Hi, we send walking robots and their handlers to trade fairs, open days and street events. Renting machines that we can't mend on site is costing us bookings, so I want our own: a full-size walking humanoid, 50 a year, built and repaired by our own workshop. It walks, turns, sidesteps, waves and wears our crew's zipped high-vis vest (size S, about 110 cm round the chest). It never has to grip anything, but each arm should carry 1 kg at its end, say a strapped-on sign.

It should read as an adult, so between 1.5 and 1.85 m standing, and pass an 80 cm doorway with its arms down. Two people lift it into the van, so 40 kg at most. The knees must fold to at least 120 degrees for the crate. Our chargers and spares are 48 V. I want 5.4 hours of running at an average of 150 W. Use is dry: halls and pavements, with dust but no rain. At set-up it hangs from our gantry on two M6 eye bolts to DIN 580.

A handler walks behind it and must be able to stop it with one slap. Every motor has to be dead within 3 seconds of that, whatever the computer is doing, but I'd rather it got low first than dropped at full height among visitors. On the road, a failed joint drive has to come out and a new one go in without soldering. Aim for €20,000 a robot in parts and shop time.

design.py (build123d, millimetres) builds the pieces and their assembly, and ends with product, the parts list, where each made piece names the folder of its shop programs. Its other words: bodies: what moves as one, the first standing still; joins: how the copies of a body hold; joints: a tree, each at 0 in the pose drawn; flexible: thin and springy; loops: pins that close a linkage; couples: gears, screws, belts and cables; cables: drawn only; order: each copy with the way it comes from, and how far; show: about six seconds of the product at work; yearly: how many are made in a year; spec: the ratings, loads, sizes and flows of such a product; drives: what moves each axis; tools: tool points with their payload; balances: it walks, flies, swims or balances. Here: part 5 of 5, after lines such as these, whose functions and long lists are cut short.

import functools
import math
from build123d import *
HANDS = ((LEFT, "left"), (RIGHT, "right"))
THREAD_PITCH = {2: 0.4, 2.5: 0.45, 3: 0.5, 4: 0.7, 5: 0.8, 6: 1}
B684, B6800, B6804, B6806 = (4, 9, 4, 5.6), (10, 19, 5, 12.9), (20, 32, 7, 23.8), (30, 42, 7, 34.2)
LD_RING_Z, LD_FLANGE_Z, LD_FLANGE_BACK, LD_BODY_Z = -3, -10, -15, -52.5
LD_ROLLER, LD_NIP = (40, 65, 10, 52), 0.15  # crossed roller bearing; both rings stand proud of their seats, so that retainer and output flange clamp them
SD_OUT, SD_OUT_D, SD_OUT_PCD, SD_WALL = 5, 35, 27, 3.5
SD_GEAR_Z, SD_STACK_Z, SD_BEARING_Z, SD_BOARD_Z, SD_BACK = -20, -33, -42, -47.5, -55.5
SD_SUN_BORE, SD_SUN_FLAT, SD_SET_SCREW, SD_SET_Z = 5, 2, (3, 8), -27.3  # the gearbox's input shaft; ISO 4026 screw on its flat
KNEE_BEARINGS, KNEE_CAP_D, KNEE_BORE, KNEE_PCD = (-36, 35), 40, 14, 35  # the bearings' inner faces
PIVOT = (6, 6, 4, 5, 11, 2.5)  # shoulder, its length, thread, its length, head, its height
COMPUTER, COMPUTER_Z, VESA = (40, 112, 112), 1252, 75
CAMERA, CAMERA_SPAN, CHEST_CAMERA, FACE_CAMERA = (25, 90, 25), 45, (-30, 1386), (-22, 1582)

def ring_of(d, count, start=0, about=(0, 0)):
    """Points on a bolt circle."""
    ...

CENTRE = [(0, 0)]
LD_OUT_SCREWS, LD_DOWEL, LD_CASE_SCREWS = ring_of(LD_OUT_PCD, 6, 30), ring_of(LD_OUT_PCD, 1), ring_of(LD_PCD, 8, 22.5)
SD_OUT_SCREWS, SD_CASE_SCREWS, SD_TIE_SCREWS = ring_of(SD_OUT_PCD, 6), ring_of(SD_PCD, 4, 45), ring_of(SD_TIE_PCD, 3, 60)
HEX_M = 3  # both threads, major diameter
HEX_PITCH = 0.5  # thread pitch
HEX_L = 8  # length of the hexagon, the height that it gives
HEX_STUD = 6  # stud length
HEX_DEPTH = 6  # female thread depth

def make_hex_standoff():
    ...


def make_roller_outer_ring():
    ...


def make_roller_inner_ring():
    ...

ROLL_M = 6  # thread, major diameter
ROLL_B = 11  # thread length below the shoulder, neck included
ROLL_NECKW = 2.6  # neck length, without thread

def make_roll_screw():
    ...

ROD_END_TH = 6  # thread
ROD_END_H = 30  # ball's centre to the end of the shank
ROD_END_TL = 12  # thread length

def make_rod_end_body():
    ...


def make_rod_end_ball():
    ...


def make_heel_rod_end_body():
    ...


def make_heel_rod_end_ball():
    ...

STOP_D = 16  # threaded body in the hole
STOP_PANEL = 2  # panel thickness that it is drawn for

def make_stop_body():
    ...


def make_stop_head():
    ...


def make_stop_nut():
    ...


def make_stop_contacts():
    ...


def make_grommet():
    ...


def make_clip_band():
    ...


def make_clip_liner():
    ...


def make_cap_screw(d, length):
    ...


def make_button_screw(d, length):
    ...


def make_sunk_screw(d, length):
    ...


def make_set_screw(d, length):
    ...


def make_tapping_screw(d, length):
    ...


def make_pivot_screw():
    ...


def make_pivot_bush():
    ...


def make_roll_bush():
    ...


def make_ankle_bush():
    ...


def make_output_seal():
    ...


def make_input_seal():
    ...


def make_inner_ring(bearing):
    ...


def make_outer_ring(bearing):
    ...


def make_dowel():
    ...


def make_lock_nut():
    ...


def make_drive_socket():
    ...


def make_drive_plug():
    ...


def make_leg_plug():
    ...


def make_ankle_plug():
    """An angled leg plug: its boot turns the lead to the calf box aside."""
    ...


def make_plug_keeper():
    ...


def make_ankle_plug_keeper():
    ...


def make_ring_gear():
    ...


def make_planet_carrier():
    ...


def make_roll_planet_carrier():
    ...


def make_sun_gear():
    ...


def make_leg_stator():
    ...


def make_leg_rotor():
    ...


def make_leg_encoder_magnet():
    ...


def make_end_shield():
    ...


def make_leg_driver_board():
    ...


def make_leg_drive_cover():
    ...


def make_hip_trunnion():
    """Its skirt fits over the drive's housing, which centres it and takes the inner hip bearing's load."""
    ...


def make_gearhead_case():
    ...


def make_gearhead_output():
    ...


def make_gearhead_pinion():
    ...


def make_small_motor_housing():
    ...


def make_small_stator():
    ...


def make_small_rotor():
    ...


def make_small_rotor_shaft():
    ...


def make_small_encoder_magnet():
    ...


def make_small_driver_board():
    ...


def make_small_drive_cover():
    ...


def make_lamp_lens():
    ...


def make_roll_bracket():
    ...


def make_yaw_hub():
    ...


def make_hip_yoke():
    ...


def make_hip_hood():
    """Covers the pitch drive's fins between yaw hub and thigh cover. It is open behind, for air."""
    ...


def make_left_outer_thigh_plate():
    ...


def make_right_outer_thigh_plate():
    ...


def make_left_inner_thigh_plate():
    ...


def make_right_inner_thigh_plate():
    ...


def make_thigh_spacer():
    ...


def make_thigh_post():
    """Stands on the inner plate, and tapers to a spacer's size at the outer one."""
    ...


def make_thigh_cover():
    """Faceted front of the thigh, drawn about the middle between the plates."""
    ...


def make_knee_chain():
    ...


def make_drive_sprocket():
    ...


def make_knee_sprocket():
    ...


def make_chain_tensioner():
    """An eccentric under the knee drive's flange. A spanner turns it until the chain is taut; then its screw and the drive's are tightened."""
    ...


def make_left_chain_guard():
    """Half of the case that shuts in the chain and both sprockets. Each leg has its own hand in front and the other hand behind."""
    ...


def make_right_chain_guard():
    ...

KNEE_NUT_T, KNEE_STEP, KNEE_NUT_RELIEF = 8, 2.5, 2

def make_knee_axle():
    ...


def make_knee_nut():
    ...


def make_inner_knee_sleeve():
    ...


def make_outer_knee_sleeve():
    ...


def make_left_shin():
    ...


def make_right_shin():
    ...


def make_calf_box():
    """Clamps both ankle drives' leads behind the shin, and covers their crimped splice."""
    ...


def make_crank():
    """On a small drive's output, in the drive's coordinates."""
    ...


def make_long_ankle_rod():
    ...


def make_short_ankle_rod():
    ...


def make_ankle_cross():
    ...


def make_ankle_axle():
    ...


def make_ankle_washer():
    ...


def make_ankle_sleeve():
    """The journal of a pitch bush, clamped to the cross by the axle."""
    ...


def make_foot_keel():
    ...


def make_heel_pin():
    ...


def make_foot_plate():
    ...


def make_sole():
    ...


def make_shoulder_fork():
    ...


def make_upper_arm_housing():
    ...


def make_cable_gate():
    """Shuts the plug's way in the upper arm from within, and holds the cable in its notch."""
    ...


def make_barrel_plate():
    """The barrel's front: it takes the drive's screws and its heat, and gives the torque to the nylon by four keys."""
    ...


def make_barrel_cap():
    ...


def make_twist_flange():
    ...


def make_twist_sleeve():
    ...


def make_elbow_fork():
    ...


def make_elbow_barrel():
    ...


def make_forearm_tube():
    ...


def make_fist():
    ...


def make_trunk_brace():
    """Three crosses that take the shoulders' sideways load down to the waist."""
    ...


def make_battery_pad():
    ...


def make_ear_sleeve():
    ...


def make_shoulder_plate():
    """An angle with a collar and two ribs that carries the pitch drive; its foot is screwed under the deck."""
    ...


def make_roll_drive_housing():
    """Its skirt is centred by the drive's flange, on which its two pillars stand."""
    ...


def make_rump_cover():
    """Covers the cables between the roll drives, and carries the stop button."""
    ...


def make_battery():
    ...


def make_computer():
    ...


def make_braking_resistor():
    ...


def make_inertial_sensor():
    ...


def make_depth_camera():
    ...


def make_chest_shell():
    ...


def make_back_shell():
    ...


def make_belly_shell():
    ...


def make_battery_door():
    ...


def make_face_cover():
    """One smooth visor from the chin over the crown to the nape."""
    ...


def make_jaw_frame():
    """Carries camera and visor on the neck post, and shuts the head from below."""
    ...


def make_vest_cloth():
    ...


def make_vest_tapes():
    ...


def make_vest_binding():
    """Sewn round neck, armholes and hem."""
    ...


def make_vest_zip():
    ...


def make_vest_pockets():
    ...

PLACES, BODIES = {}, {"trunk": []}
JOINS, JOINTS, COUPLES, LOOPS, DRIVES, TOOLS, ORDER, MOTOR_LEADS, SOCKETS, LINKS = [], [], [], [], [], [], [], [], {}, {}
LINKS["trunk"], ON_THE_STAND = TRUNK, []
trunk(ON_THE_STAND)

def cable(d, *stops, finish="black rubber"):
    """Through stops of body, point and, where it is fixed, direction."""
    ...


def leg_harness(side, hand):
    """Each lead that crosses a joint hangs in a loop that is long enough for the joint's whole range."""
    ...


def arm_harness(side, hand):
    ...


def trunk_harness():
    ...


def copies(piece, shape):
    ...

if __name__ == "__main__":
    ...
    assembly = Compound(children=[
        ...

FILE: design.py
        *copies("End shield", make_end_shield()),  # End shield
        *copies("Leg driver board", make_leg_driver_board()),  # Leg driver board
        *copies("Leg drive cover", make_leg_drive_cover()),  # Leg drive cover
        *copies("Roll bracket", make_roll_bracket()),  # Roll bracket
        *copies("Yaw hub", make_yaw_hub()),  # Yaw hub
        *copies("Left inner thigh plate", make_left_inner_thigh_plate()),  # Left inner thigh plate
        *copies("Chain tensioner", make_chain_tensioner()),  # Chain tensioner
        *copies("Drive sprocket", make_drive_sprocket()),  # Drive sprocket
        *copies("Thigh spacer", make_thigh_spacer()),  # Thigh spacer
        *copies("Thigh post", make_thigh_post()),  # Thigh post
        *copies("Inner knee sleeve", make_inner_knee_sleeve()),  # Inner knee sleeve
        *copies("Foot keel", make_foot_keel()),  # Foot keel
        *copies("Heel pin", make_heel_pin()),  # Heel pin
        *copies("Foot plate", make_foot_plate()),  # Foot plate
        *copies("Sole", make_sole()),  # Sole
        *copies("Ankle cross", make_ankle_cross()),  # Ankle cross
        *copies("Left shin", make_left_shin()),  # Left shin
        *copies("Knee sprocket", make_knee_sprocket()),  # Knee sprocket
        *copies("Calf box", make_calf_box()),  # Calf box
        *copies("Ankle sleeve", make_ankle_sleeve()),  # Ankle sleeve
        *copies("Ankle axle", make_ankle_axle()),  # Ankle axle
        *copies("Ankle washer", make_ankle_washer()),  # Ankle washer
        *copies("Small rotor shaft", make_small_rotor_shaft()),  # Small rotor shaft
        *copies("Small motor housing", make_small_motor_housing()),  # Small motor housing
        *copies("Small driver board", make_small_driver_board()),  # Small driver board
        *copies("Small drive cover", make_small_drive_cover()),  # Small drive cover
        *copies("Crank", make_crank()),  # Crank
        *copies("Long ankle rod", make_long_ankle_rod()),  # Long ankle rod
        *copies("Short ankle rod", make_short_ankle_rod()),  # Short ankle rod
        *copies("Left chain guard", make_left_chain_guard()),  # Left chain guard
        *copies("Hip yoke", make_hip_yoke()),  # Hip yoke
        *copies("Hip trunnion", make_hip_trunnion()),  # Hip trunnion
        *copies("Left outer thigh plate", make_left_outer_thigh_plate()),  # Left outer thigh plate
        *copies("Outer knee sleeve", make_outer_knee_sleeve()),  # Outer knee sleeve
        *copies("Knee axle", make_knee_axle()),  # Knee axle
        *copies("Knee nut", make_knee_nut()),  # Knee nut
        *copies("Thigh cover", make_thigh_cover()),  # Thigh cover
        *copies("Shoulder plate", make_shoulder_plate()),  # Shoulder plate
        *copies("Shoulder fork", make_shoulder_fork()),  # Shoulder fork
        *copies("Elbow barrel", make_elbow_barrel()),  # Elbow barrel
        *copies("Barrel cap", make_barrel_cap()),  # Barrel cap
        *copies("Barrel plate", make_barrel_plate()),  # Barrel plate
        *copies("Fist", make_fist()),  # Fist
        *copies("Twist sleeve", make_twist_sleeve()),  # Twist sleeve
        *copies("Twist flange", make_twist_flange()),  # Twist flange
        *copies("Elbow fork", make_elbow_fork()),  # Elbow fork
        *copies("Upper arm housing", make_upper_arm_housing()),  # Upper arm housing
        *copies("Cable gate", make_cable_gate()),  # Cable gate
        *copies("Right inner thigh plate", make_right_inner_thigh_plate()),  # Right inner thigh plate
        *copies("Right shin", make_right_shin()),  # Right shin
        *copies("Right chain guard", make_right_chain_guard()),  # Right chain guard
        *copies("Right outer thigh plate", make_right_outer_thigh_plate()),  # Right outer thigh plate
        *copies("Plug keeper", make_plug_keeper()),  # Plug keeper
        *copies("Ankle plug keeper", make_ankle_plug_keeper()),  # Ankle plug keeper
        *copies("Hip hood", make_hip_hood()),  # Hip hood
        *copies("Trunk brace", make_trunk_brace()),  # Trunk brace
        *copies("Battery pad", make_battery_pad()),  # Battery pad
        *copies("Ear sleeve", make_ear_sleeve()),  # Ear sleeve
        *copies("Roll drive housing", make_roll_drive_housing()),  # Roll drive housing
        *copies("Rump cover", make_rump_cover()),  # Rump cover
        *copies("Belly shell", make_belly_shell()),  # Belly shell
        *copies("Battery door", make_battery_door()),  # Battery door
        *copies("Chest shell", make_chest_shell()),  # Chest shell
        *copies("Back shell", make_back_shell()),  # Back shell
        *copies("Jaw frame", make_jaw_frame()),  # Jaw frame
        *copies("Face cover", make_face_cover()),  # Face cover
        *copies("Inertial sensor", make_inertial_sensor()),  # Inertial sensor
        *copies("Clip band", make_clip_band()),  # Clip band
        *copies("Clip liner", make_clip_liner()),  # Clip liner
        *copies("Computer", make_computer()),  # Computer
        *copies("Hex standoff", make_hex_standoff()),  # Hex standoff
        *copies("Depth camera", make_depth_camera()),  # Depth camera
        *copies("Leg rotor", make_leg_rotor()),  # Leg rotor
        *copies("Sun gear", make_sun_gear()),  # Sun gear
        *copies("Planet carrier", make_planet_carrier()),  # Planet carrier
        *copies("Ring gear", make_ring_gear()),  # Ring gear
        *copies("Roll sun gear", make_sun_gear()),  # Roll sun gear
        *copies("Roll planet carrier", make_roll_planet_carrier()),  # Roll planet carrier
        *copies("Roll ring gear", make_ring_gear()),  # Roll ring gear
        *copies("Output seal", make_output_seal()),  # Output seal
        *copies("Input seal", make_input_seal()),  # Input seal
        *copies("Crossed roller outer", make_roller_outer_ring()),  # Crossed roller outer
        *copies("Crossed roller inner", make_roller_inner_ring()),  # Crossed roller inner
        *copies("Dowel", make_dowel()),  # Dowel
        *copies("Leg stator", make_leg_stator()),  # Leg stator
        *copies("Bearing 6800 outer", make_outer_ring(B6800)),  # Bearing 6800 outer
        *copies("Bearing 6800 inner", make_inner_ring(B6800)),  # Bearing 6800 inner
        *copies("Leg encoder magnet", make_leg_encoder_magnet()),  # Leg encoder magnet
        *copies("Drive socket", make_drive_socket()),  # Drive socket
        *copies("Drive plug", make_drive_plug()),  # Drive plug
        *copies("Leg plug", make_leg_plug()),  # Leg plug
        *copies("Ankle plug", make_ankle_plug()),  # Ankle plug
        *copies("Bearing 6804 outer", make_outer_ring(B6804)),  # Bearing 6804 outer
        *copies("Bearing 6804 inner", make_inner_ring(B6804)),  # Bearing 6804 inner
        *copies("Bearing 6806 outer", make_outer_ring(B6806)),  # Bearing 6806 outer
        *copies("Bearing 6806 inner", make_inner_ring(B6806)),  # Bearing 6806 inner
        *copies("Roll bush", make_roll_bush()),  # Roll bush
        *copies("Ankle bush", make_ankle_bush()),  # Ankle bush
        *copies("Roll screw", make_roll_screw()),  # Roll screw
        *copies("Gearhead case", make_gearhead_case()),  # Gearhead case
        *copies("Gearhead output", make_gearhead_output()),  # Gearhead output
        *copies("Gearhead pinion", make_gearhead_pinion()),  # Gearhead pinion
        *copies("Ankle gearhead case", make_gearhead_case()),  # Ankle gearhead case
        *copies("Ankle gearhead output", make_gearhead_output()),  # Ankle gearhead output
        *copies("Ankle gearhead pinion", make_gearhead_pinion()),  # Ankle gearhead pinion
        *copies("Small rotor", make_small_rotor()),  # Small rotor
        *copies("Small stator", make_small_stator()),  # Small stator
        *copies("Bearing 684 outer", make_outer_ring(B684)),  # Bearing 684 outer
        *copies("Bearing 684 inner", make_inner_ring(B684)),  # Bearing 684 inner
        *copies("Small encoder magnet", make_small_encoder_magnet()),  # Small encoder magnet
        *copies("Lamp lens", make_lamp_lens()),  # Lamp lens
        *copies("Lock nut", make_lock_nut()),  # Lock nut
        *copies("Rod end body", make_rod_end_body()),  # Rod end body
        *copies("Rod end ball", make_rod_end_ball()),  # Rod end ball
        *copies("Heel rod end body", make_heel_rod_end_body()),  # Heel rod end body
        *copies("Heel rod end ball", make_heel_rod_end_ball()),  # Heel rod end ball
        *copies("Knee chain", make_knee_chain()),  # Knee chain
        *copies("Forearm tube", make_forearm_tube()),  # Forearm tube
        *copies("Pivot bush", make_pivot_bush()),  # Pivot bush
        *copies("Pivot screw", make_pivot_screw()),  # Pivot screw
        *copies("Stop body", make_stop_body()),  # Stop body
        *copies("Stop head", make_stop_head()),  # Stop head
        *copies("Stop nut", make_stop_nut()),  # Stop nut
        *copies("Stop contacts", make_stop_contacts()),  # Stop contacts
        *copies("Battery", make_battery()),  # Battery
        *copies("Braking resistor", make_braking_resistor()),  # Braking resistor
        *copies("Grommet", make_grommet()),  # Grommet
        *copies("Vest cloth", make_vest_cloth()),  # Vest cloth
        *copies("Vest tapes", make_vest_tapes()),  # Vest tapes
        *copies("Vest binding", make_vest_binding()),  # Vest binding
        *copies("Vest zip", make_vest_zip()),  # Vest zip
        *copies("Vest pockets", make_vest_pockets()),  # Vest pockets
        *copies("Cap screw M4x16", make_cap_screw(4, 16)),  # Cap screw M4x16
        *copies("Sunk screw M5x16", make_sunk_screw(5, 16)),  # Sunk screw M5x16
        *copies("Sunk screw M4x16", make_sunk_screw(4, 16)),  # Sunk screw M4x16
        *copies("Cap screw M3x16", make_cap_screw(3, 16)),  # Cap screw M3x16
        *copies("Button screw M5x8", make_button_screw(5, 8)),  # Button screw M5x8
        *copies("Cap screw M3x6", make_cap_screw(3, 6)),  # Cap screw M3x6
        *copies("Cap screw M3x50", make_cap_screw(3, 50)),  # Cap screw M3x50
        *copies("Cap screw M4x10", make_cap_screw(4, 10)),  # Cap screw M4x10
        *copies("Sunk screw M3x8", make_sunk_screw(3, 8)),  # Sunk screw M3x8
        *copies("Sunk screw M4x12", make_sunk_screw(4, 12)),  # Sunk screw M4x12
        *copies("Cap screw M2.5x4", make_cap_screw(2.5, 4)),  # Cap screw M2.5x4
        *copies("Cap screw M2.5x8", make_cap_screw(2.5, 8)),  # Cap screw M2.5x8
        *copies("Cap screw M2.5x10", make_cap_screw(2.5, 10)),  # Cap screw M2.5x10
        *copies("Cap screw M2.5x12", make_cap_screw(2.5, 12)),  # Cap screw M2.5x12
        *copies("Cap screw M2x12", make_cap_screw(2, 12)),  # Cap screw M2x12
        *copies("Set screw M3x8", make_set_screw(*SD_SET_SCREW)),  # Set screw M3x8
        *copies("Cap screw M6x20", make_cap_screw(6, 20)),  # Cap screw M6x20
        *copies("Cap screw M5x20", make_cap_screw(5, 20)),  # Cap screw M5x20
        *copies("Button screw M4x8", make_button_screw(4, 8)),  # Button screw M4x8
        *copies("Sunk screw M6x35", make_sunk_screw(6, 35)),  # Sunk screw M6x35
        *copies("Cap screw M3x8", make_cap_screw(3, 8)),  # Cap screw M3x8
        *copies("Button screw M5x10", make_button_screw(5, 10)),  # Button screw M5x10
        *copies("Cap screw M2x35", make_cap_screw(2, 35)),  # Cap screw M2x35
        *copies("Sunk screw M3x10", make_sunk_screw(3, 10)),  # Sunk screw M3x10
        *copies("Button screw M6x16", make_button_screw(6, 16)),  # Button screw M6x16
        *copies("Button screw M6x20", make_button_screw(6, 20)),  # Button screw M6x20
        *copies("Sunk screw M5x20", make_sunk_screw(5, 20)),  # Sunk screw M5x20
        *copies("Tapping screw 2.9x13", make_tapping_screw(2.9, 13)),  # Tapping screw 2.9x13
        *copies("Tapping screw 2.9x19", make_tapping_screw(2.9, 19)),  # Tapping screw 2.9x19
        *copies("Cap screw M4x12", make_cap_screw(4, 12)),  # Cap screw M4x12
        *copies("Sunk screw M3x12", make_sunk_screw(3, 12)),  # Sunk screw M3x12
        *copies("Button screw M2.5x8", make_button_screw(2.5, 8)),  # Button screw M2.5x8
        *copies("Button screw M3x8", make_button_screw(3, 8)),  # Button screw M3x8
        *copies("Cap screw M3x10", make_cap_screw(3, 10)),  # Cap screw M3x10
        *copies("Tapping screw 2.9x9.5", make_tapping_screw(2.9, 9.5)),  # Tapping screw 2.9x9.5
    ])


def made(names, material, finish, **more):
    return {name: {"folder": name.lower().replace(" ", "_"), "material": material, "finish": finish, **more} for name in names.split(", ")}


def unit(bought, material, finish, **parts):
    """The pieces of one bought unit, each with its grams, or its grams and threads."""
    return {name.replace("_", " "): {"bought": bought, "material": material, "finish": finish, **(dict(zip(("grams", "threads"), v)) if isinstance(v, tuple) else {"grams": v})}
            for name, v in parts.items()}


def thread(d, start, end, points=CENTRE, male=False, pitch=None):
    return [{"male": male, "d": d, "pitch": pitch or THREAD_PITCH[d], "from": [u, v, start], "to": [u, v, end]} for u, v in points]


STANDARDS = {"Cap screw": "ISO4762", "Sunk screw": "ISO10642", "Button screw": "ISO7380", "Set screw": "ISO4026", "Tapping screw": "TAPPING"}
BLACK, VEST = "#26272b anodised", "high-visibility safety vest, size S, with zip"
CLIP, LINED = "P-clip 7 mm, band 12 wide, rubber-lined steel, M5", "mild steel strip with sintered bronze and PTFE lining"
GEARBOX = "planetary gearbox 58 mm, {}:1, flange output on its own bearing, 27 N m peak"
CARRIER_THREADS = thread(5, LD_RING_Z - LD_NIP, LD_RING_Z - 12, LD_OUT_SCREWS) + thread(4, LD_RING_Z - 2.5, LD_RING_Z - 10)
CASE_THREADS = thread(3, 0, -6, SD_CASE_SCREWS) + thread(2, SD_GEAR_Z, SD_GEAR_Z + 6, SD_TIE_SCREWS)
OUTPUT_THREADS = thread(3, SD_OUT, SD_OUT - 8, SD_OUT_SCREWS) + thread(PIVOT[2], SD_OUT, SD_OUT - 8)
HEEL_END = "female rod end M6, right-hand, bore 6, high misalignment (23 degrees), 6.8 kN"
STOP = "emergency stop button 16 mm, 30 mm head, twist release, 2 NC"


def posture(hand, **angles):
    return {f"{hand} {axis.replace('_', ' ')}": angle for axis, angle in angles.items()}


def step(hand, share):
    """A leg lifted by a share of a full step."""
    return posture(hand, hip_roll=8 * share, hip_yaw=13 * share, hip_pitch=46 * share, knee=72 * share, ankle_pitch=18 * share, ankle_roll=-7 * share)


product = {
    "name": "Full-size walking humanoid robot",
    "yearly": 50,
    "pieces": {
        **made("Roll bracket, Yaw hub, Hip yoke, Left outer thigh plate, Right outer thigh plate, Left inner thigh plate, Right inner thigh plate, Left shin, Right shin, "
               "Ankle cross, Foot keel, Foot plate, Shoulder fork, Elbow fork, Shoulder plate, Pelvis plate, Hoist post", "aluminium 7075-T6", BLACK),
        **made("Leg drive housing, Knee drive housing, Bearing retainer, Leg drive cover, Hip trunnion, Small motor housing, Small drive cover, Thigh spacer, Thigh post, Barrel cap, Barrel plate, Twist sleeve, "
               "Pelvis gusset, Waist deck, Trunk side, Trunk brace, Bulkhead, Shoulder deck", "aluminium 6061-T6", BLACK),
        **made("End shield, Gear cover, Rotor hub, Twist flange, Neck foot, Neck post", "aluminium 6061-T6", "aluminium"),
        **made("Output flange, Small rotor shaft, Crank, Chain tensioner, Inner knee sleeve, Outer knee sleeve", "aluminium 7075-T6", "aluminium"),
        **made("Knee nut", "aluminium 7075-T6", "aluminium", threads=thread(18, KNEE_NUT_RELIEF, KNEE_NUT_T, pitch=1)),
        **made("Knee axle", "aluminium 7075-T6", "aluminium", threads=thread(18, KNEE_BEARINGS[0] - KNEE_NUT_T, KNEE_BEARINGS[0] - KNEE_NUT_RELIEF + 0.5, male=True, pitch=1)),
        **made("Leg rotor shaft", "steel C45", "steel"),
        **made("Drive sprocket, Knee sprocket", "aluminium 7075-T6", "#4a4842 anodised"),  # hard anodised, and greased in their case
        **made("Ankle axle, Ankle washer, Ankle sleeve, Ear sleeve", "stainless steel 303", "stainless steel"),
        **made("Heel pin", "alloy steel 42CrMo4", "nickel"),
        **made("Long ankle rod, Short ankle rod", "stainless steel 304", "stainless steel"),
        **made("Thigh cover, Hip hood, Left chain guard, Right chain guard, Calf box, Plug keeper, Ankle plug keeper, Upper arm housing, Cable gate, Elbow barrel, Camera post, Roll drive housing, Rump cover, Chest shell, Back shell, Belly shell, Battery door", "PA12", "#1e1f23 plastic"),
        **made("Face cover", "PA12", "#0c0c0f paint"),
        **made("Jaw frame", "PA12", "#3a3b41 plastic"),
        **made("Sole, Fist, Battery pad", "rubber", "black rubber"),
        **made("Leg driver board, Power board", "FR4", "green plastic"),
        **made("Small driver board", "FR4", "black plastic"),
        **{name: {"bought": f"{STANDARDS[kind]} {size}", "finish": "blackened steel"} for name in PLACES for kind, _, size in [name.rpartition(" ")] if kind in STANDARDS},
        **{f"Bearing {size} {ring}": {"bought": f"BEARING {size}"} for size in (684, 6800, 6804) for ring in ("inner", "outer")},
        "Dowel": {"bought": "ISO2338 4x12"},
        "Output seal": {"bought": "ORING 46x1.5"},
        **unit("springless shaft seal 18 x 24 x 3 for grease, type G, nbr", "rubber", "black rubber", Input_seal=1.8),
        "Lock nut": {"bought": "ISO4035 M6"},
        **unit("thin section bearing 30 x 42 x 7, radial, 2.9 kN", "bearing steel", "ground steel", Bearing_6806_outer=14.8, Bearing_6806_inner=10.2),
        **unit("crossed roller bearing 40 x 65 x 10, split outer ring, 10.6 kN", "bearing steel", "ground steel", Crossed_roller_outer=92.7, Crossed_roller_inner=67.3),
        **unit("frameless brushless motor set 85 mm, flush magnets, thermistor, 48 V 11 A, 1.4 N m", "laminated silicon steel", "copper", Leg_stator=333),
        **unit("frameless brushless motor set 85 mm, flush magnets, thermistor, 48 V 11 A, 1.4 N m", "steel ring with neodymium magnets", "nickel", Leg_rotor=120),
        **unit("frameless brushless motor set 50 mm, flush magnets, thermistor, 48 V 5 A, 0.25 N m", "laminated silicon steel", "copper", Small_stator=83),
        **unit("frameless brushless motor set 50 mm, flush magnets, thermistor, 48 V 5 A, 0.25 N m", "steel ring with neodymium magnets", "nickel", Small_rotor=32.5),
        **unit("planetary reducer set, two stages, 20.25:1, 80 N m peak", "case-hardened steel", "ground steel", Ring_gear=129, Sun_gear=4, Planet_carrier=(234, CARRIER_THREADS)),
        **unit("planetary reducer set, two stages, 36:1, 80 N m peak", "case-hardened steel", "ground steel", Roll_ring_gear=129, Roll_sun_gear=4, Roll_planet_carrier=(247, CARRIER_THREADS)),
        # The gearboxes' case and carrier are aluminium; their grams take in the steel ring and planets
        **unit(GEARBOX.format(40), "aluminium", BLACK, Gearhead_case=(97, CASE_THREADS), Gearhead_output=(83, OUTPUT_THREADS)),
        **unit(GEARBOX.format(40), "steel", "blackened steel", Gearhead_pinion=8.4),
        **unit(GEARBOX.format(60), "aluminium", BLACK, Ankle_gearhead_case=(97, CASE_THREADS), Ankle_gearhead_output=(83, OUTPUT_THREADS)),
        **unit(GEARBOX.format(60), "steel", "blackened steel", Ankle_gearhead_pinion=8.4),
        **unit("ring magnet 10 x 2 x 3, magnetised across, neodymium N35SH", "neodymium", "nickel", Leg_encoder_magnet=1.7),
        **unit("ring magnet 6 x 2 x 3, magnetised across, neodymium N35SH", "neodymium", "nickel", Small_encoder_magnet=0.57),
        **unit("keyed board socket XT30PW (2+2), 48 V, 15 A and 30 A peak, with CAN", "brass", "black plastic", Drive_socket=2),
        **unit("keyed cable plug XT30 (2+2), 48 V, 15 A and 30 A peak, with CAN", "pa6", "black plastic", Drive_plug=2.5),
        **unit("keyed cable plug XT30 (2+2), 48 V, 15 A and 30 A peak, with CAN, for two 7 mm cables", "pa6", "black plastic", Leg_plug=4),
        **unit("keyed cable plug XT30 (2+2), 48 V, 15 A and 30 A peak, with CAN, angled, for 7 mm cable", "pa6", "black plastic", Ankle_plug=5),
        **unit("aluminium-housed braking resistor 3.3 ohm, 50 W", "aluminium", "#c9a23a anodised", Braking_resistor=32),
        **unit("roller chain ANSI 35 (06C), simplex, 62 pitches, with rivet link, 11 kN", "steel", "blackened steel", Knee_chain=195),

        **unit("press-in light pipe 3 mm", "PC", "clear", Lamp_lens=0.1),
        **unit("female rod end M6, right-hand, bore 6, 6.8 kN", "zinc steel", "zinc steel", Rod_end_body=(19.6, thread(ROD_END_TH, -ROD_END_H, ROD_END_TL - ROD_END_H))),
        **unit("female rod end M6, right-hand, bore 6, 6.8 kN", "bearing steel", "chrome", Rod_end_ball=5.4),
        **unit(HEEL_END, "zinc steel", "zinc steel", Heel_rod_end_body=(20, thread(ROD_END_TH, -ROD_END_H, ROD_END_TL - ROD_END_H))),
        **unit(HEEL_END, "bearing steel", "chrome", Heel_rod_end_ball=10.4),
        **unit("low-head shoulder screw 6 x 6, M4", "stainless steel", "stainless steel", Pivot_screw=(3.4, thread(PIVOT[2], -PIVOT[1], -PIVOT[1] - PIVOT[3], male=True))),
        **unit("shoulder screw 8 x 16, M6, ISO 7379, 12.9", "alloy steel 12.9", "blackened steel", Roll_screw=(13.5, thread(ROLL_M, -ROLL_NECKW, -ROLL_B, male=True))),
        **unit("wrapped composite bush 6 x 8 x 4", "bronze", "bronze", Pivot_bush=0.7),
        **unit("flanged composite bush 8 x 10 x 9.5, flange 15", LINED, "tin-plated steel", Roll_bush=2.75),
        **unit("flanged composite bush 12 x 14 x 7, flange 20", LINED, "tin-plated steel", Ankle_bush=3.35),
        **unit("male-female hexagon standoff M3 x 8 + 6, 5.5 across flats, brass", "brass", "brass",
               Hex_standoff=(1.78, thread(HEX_M, -1.5 * HEX_PITCH, -HEX_STUD, male=True) + thread(HEX_M, HEX_L, HEX_L - HEX_DEPTH))),
        **unit("carbon fibre tube 32 x 29, cut to length", "carbon fibre", "#2b2b2e plastic", Forearm_tube=63),
        **unit("cased lithium-ion battery pack 48 V 22.7 Ah, 13S4P, with protection board, thermistor, 40 A fuse, on-off key and charging socket", "PC-ABS V0", "#2a4f8f plastic", Battery=4100),
        **unit(CLIP, "zinc steel", "zinc steel", Clip_band=4.7),
        "Clip liner": {"bought": CLIP, "material": "rubber", "finish": "black rubber", "grams": 0.8, "flexible": True},
        "Grommet": {"bought": "rubber grommet for a 14 mm hole, 14 x 10, 1.5 mm panel, slit", "material": "rubber", "finish": "black rubber", "grams": 1.06, "flexible": True},
        **unit("fanless computer 48 V 25 W with four CAN ports, five inputs and radio", "aluminium", "aluminium", Computer=(480, thread(4, 0, 10, ring_of(VESA * math.sqrt(2), 4, 45)))),
        **unit("inertial sensor module, USB 5 V", "aluminium", "red paint", Inertial_sensor=20),
        **unit("stereo depth camera 90 x 25 x 25, USB 5 V", "aluminium", "#08080a paint", Depth_camera=(72, thread(3, -CAMERA[2] / 2, 7 - CAMERA[2] / 2, ring_of(CAMERA_SPAN, 2, 90)))),
        **unit(STOP, "pa6", "black plastic", Stop_body=(5, thread(STOP_D, -9.5, -0.5, male=True, pitch=1))),
        **unit(STOP, "pa6", "grey plastic", Stop_nut=(1.5, thread(STOP_D, -5.9, -STOP_PANEL, pitch=1)), Stop_contacts=5),
        **unit(STOP, "pa6", "red plastic", Stop_head=6),
        **unit(VEST, "fabric", "#f54a0c fabric", Vest_cloth=110, Vest_pockets=15),
        **unit(VEST, "fabric", "#77797f fabric", Vest_tapes=30),
        **unit(VEST, "fabric", "#141414 fabric", Vest_zip=10, Vest_binding=8),
    },
    # Glue in the drives is retaining compound; flats, pins and set screws carry the gears' torque. The battery's four screws go in dry, for
    # its plastic's sake; every other machine screw and nut with medium thread locker, which the joins don't list
    # The ranges are each axis's own. The controller narrows them where one limb would meet another.
    "bodies": BODIES, "joins": JOINS, "joints": JOINTS, "couples": COUPLES, "loops": LOOPS, "drives": DRIVES, "tools": TOOLS,
    "balances": True,
    # Rails. Battery: 48 V, 40 A, switched by its own key, by the red lead to the power board. There the drives' rail passes two
    # transistor switches in series, then a breaker and a fuse to each limb: 120 A and 30 A to a leg, 50 A and 10 A to an arm. A breaker
    # cuts its limb's short off within 50 us and tells the computer; the common switches trip at 300 A and ten times as slowly, so the other limbs
    # keep their power. The computer has a 2 A fuse and no switch. It holds each limb's mean current under its fuse's, and their sum under 40 A.
    # Freewheel diodes at each limb's outlet take the cable's current when its breaker opens.
    # The power board's chips run on its own 12 V. Each driver board makes its own 12 V 0.3 A for the gates and 3.3 V 0.2 A for the logic. The computer gives 5 V 0.9 A to each of its USB ports.
    # Braking: above 56.5 V the power board's chopper puts the 3.3 ohm resistor across the drives' rail (17 A, 970 W in bursts), by two leads.
    # A fifth breaker cuts the resistor off, and tells the computer, if it has been on for 0.3 s.
    # Leg motors (hip roll, yaw, pitch, knee; 11 A, 30 A peak): each on the leg driver board in its drive, by its own three leads.
    # Ankle and arm motors (5 A, 13 A peak): each on the small driver board in its drive, likewise. Each winding's thermistor has two
    # leads to the same board. All five come long, are threaded through before the board is seated, soldered from outside and trimmed.
    # Encoders: a magnet on each rotor, read by the MT6816 under that drive's board, which is absolute within one turn of the rotor. The zeros
    # are set at the works. The robot is switched on in its rest pose on the gantry, from which each drive counts its turns: that pose must be met
    # within 9 degrees at hip yaw and pitch, 7 at the knee, 5 at hip roll, 4.5 in the arms and 3 at the ankle.
    # Leg cable, 2 x 2.5 mm2 (ETFE, 2.7 across a core) and a CAN pair in a 7 mm PUR sheath, the same to its end: power board, hip roll, hip yaw,
    # hip pitch, knee, upper ankle drive, calf box, lower ankle drive. A screwed keeper holds each of its plugs in.
    # Arm cable, 2 x 0.75 mm2 (ETFE, 1.5 across a core) and a CAN pair in a 4.5 mm PUR sheath: power board, shoulder pitch, shoulder roll, twist;
    # the same cores run on to the elbow in a braid. It is plugged in as the arm is built.
    # The power board's plugs are drawn as the cables' ends; the last plug of each limb holds the bus's 120 ohm resistor
    # The four CAN buses reach the computer by the bus lead. Inertial sensor and both cameras: a USB lead each to the computer.
    # Stop button: by a four-core lead each of its two contacts holds one of the switches on. The computer learns of a stop at once, by
    # the bus lead, and crouches; after 1.7 and 2.3 s the switches cut every drive, whatever it does. No brakes, no fans.
    "cables": trunk_harness() + [lead for side, hand in HANDS for lead in leg_harness(side, hand) + arm_harness(side, hand)]
              + [cable(d, *stops) for d, stops in MOTOR_LEADS],
    "order": ORDER + ON_THE_STAND,
    "show": [
        {"move": posture("right", arm_twist=25, elbow=-35), "seconds": 0.6},
        {"move": posture("right", arm_twist=-20, elbow=25), "seconds": 0.6},
        {"move": step("left", 1) | posture("right", shoulder_pitch=-68, shoulder_roll=-56, arm_twist=0, elbow=-12) | posture("left", shoulder_pitch=-20, shoulder_roll=9, elbow=20), "seconds": 1.1},
        {"move": step("left", 0) | posture("right", shoulder_pitch=-100, elbow=-38) | posture("left", shoulder_pitch=8), "seconds": 0.8},
        {"move": step("right", 1) | posture("right", shoulder_pitch=-128) | posture("left", shoulder_pitch=42, arm_twist=15, elbow=50), "seconds": 0.9},
        {"move": step("right", 0) | posture("right", shoulder_pitch=-70) | posture("left", shoulder_pitch=10, elbow=20), "seconds": 0.9},
        {"move": {joint: 0 for side, hand in HANDS for joint in posture(hand, shoulder_pitch=0, shoulder_roll=0, arm_twist=0, elbow=0)}, "seconds": 1.1},
    ],
    "spec": {"grams": 34000, "volts": 48, "watts": 150, "run_hours": 5.4},
}
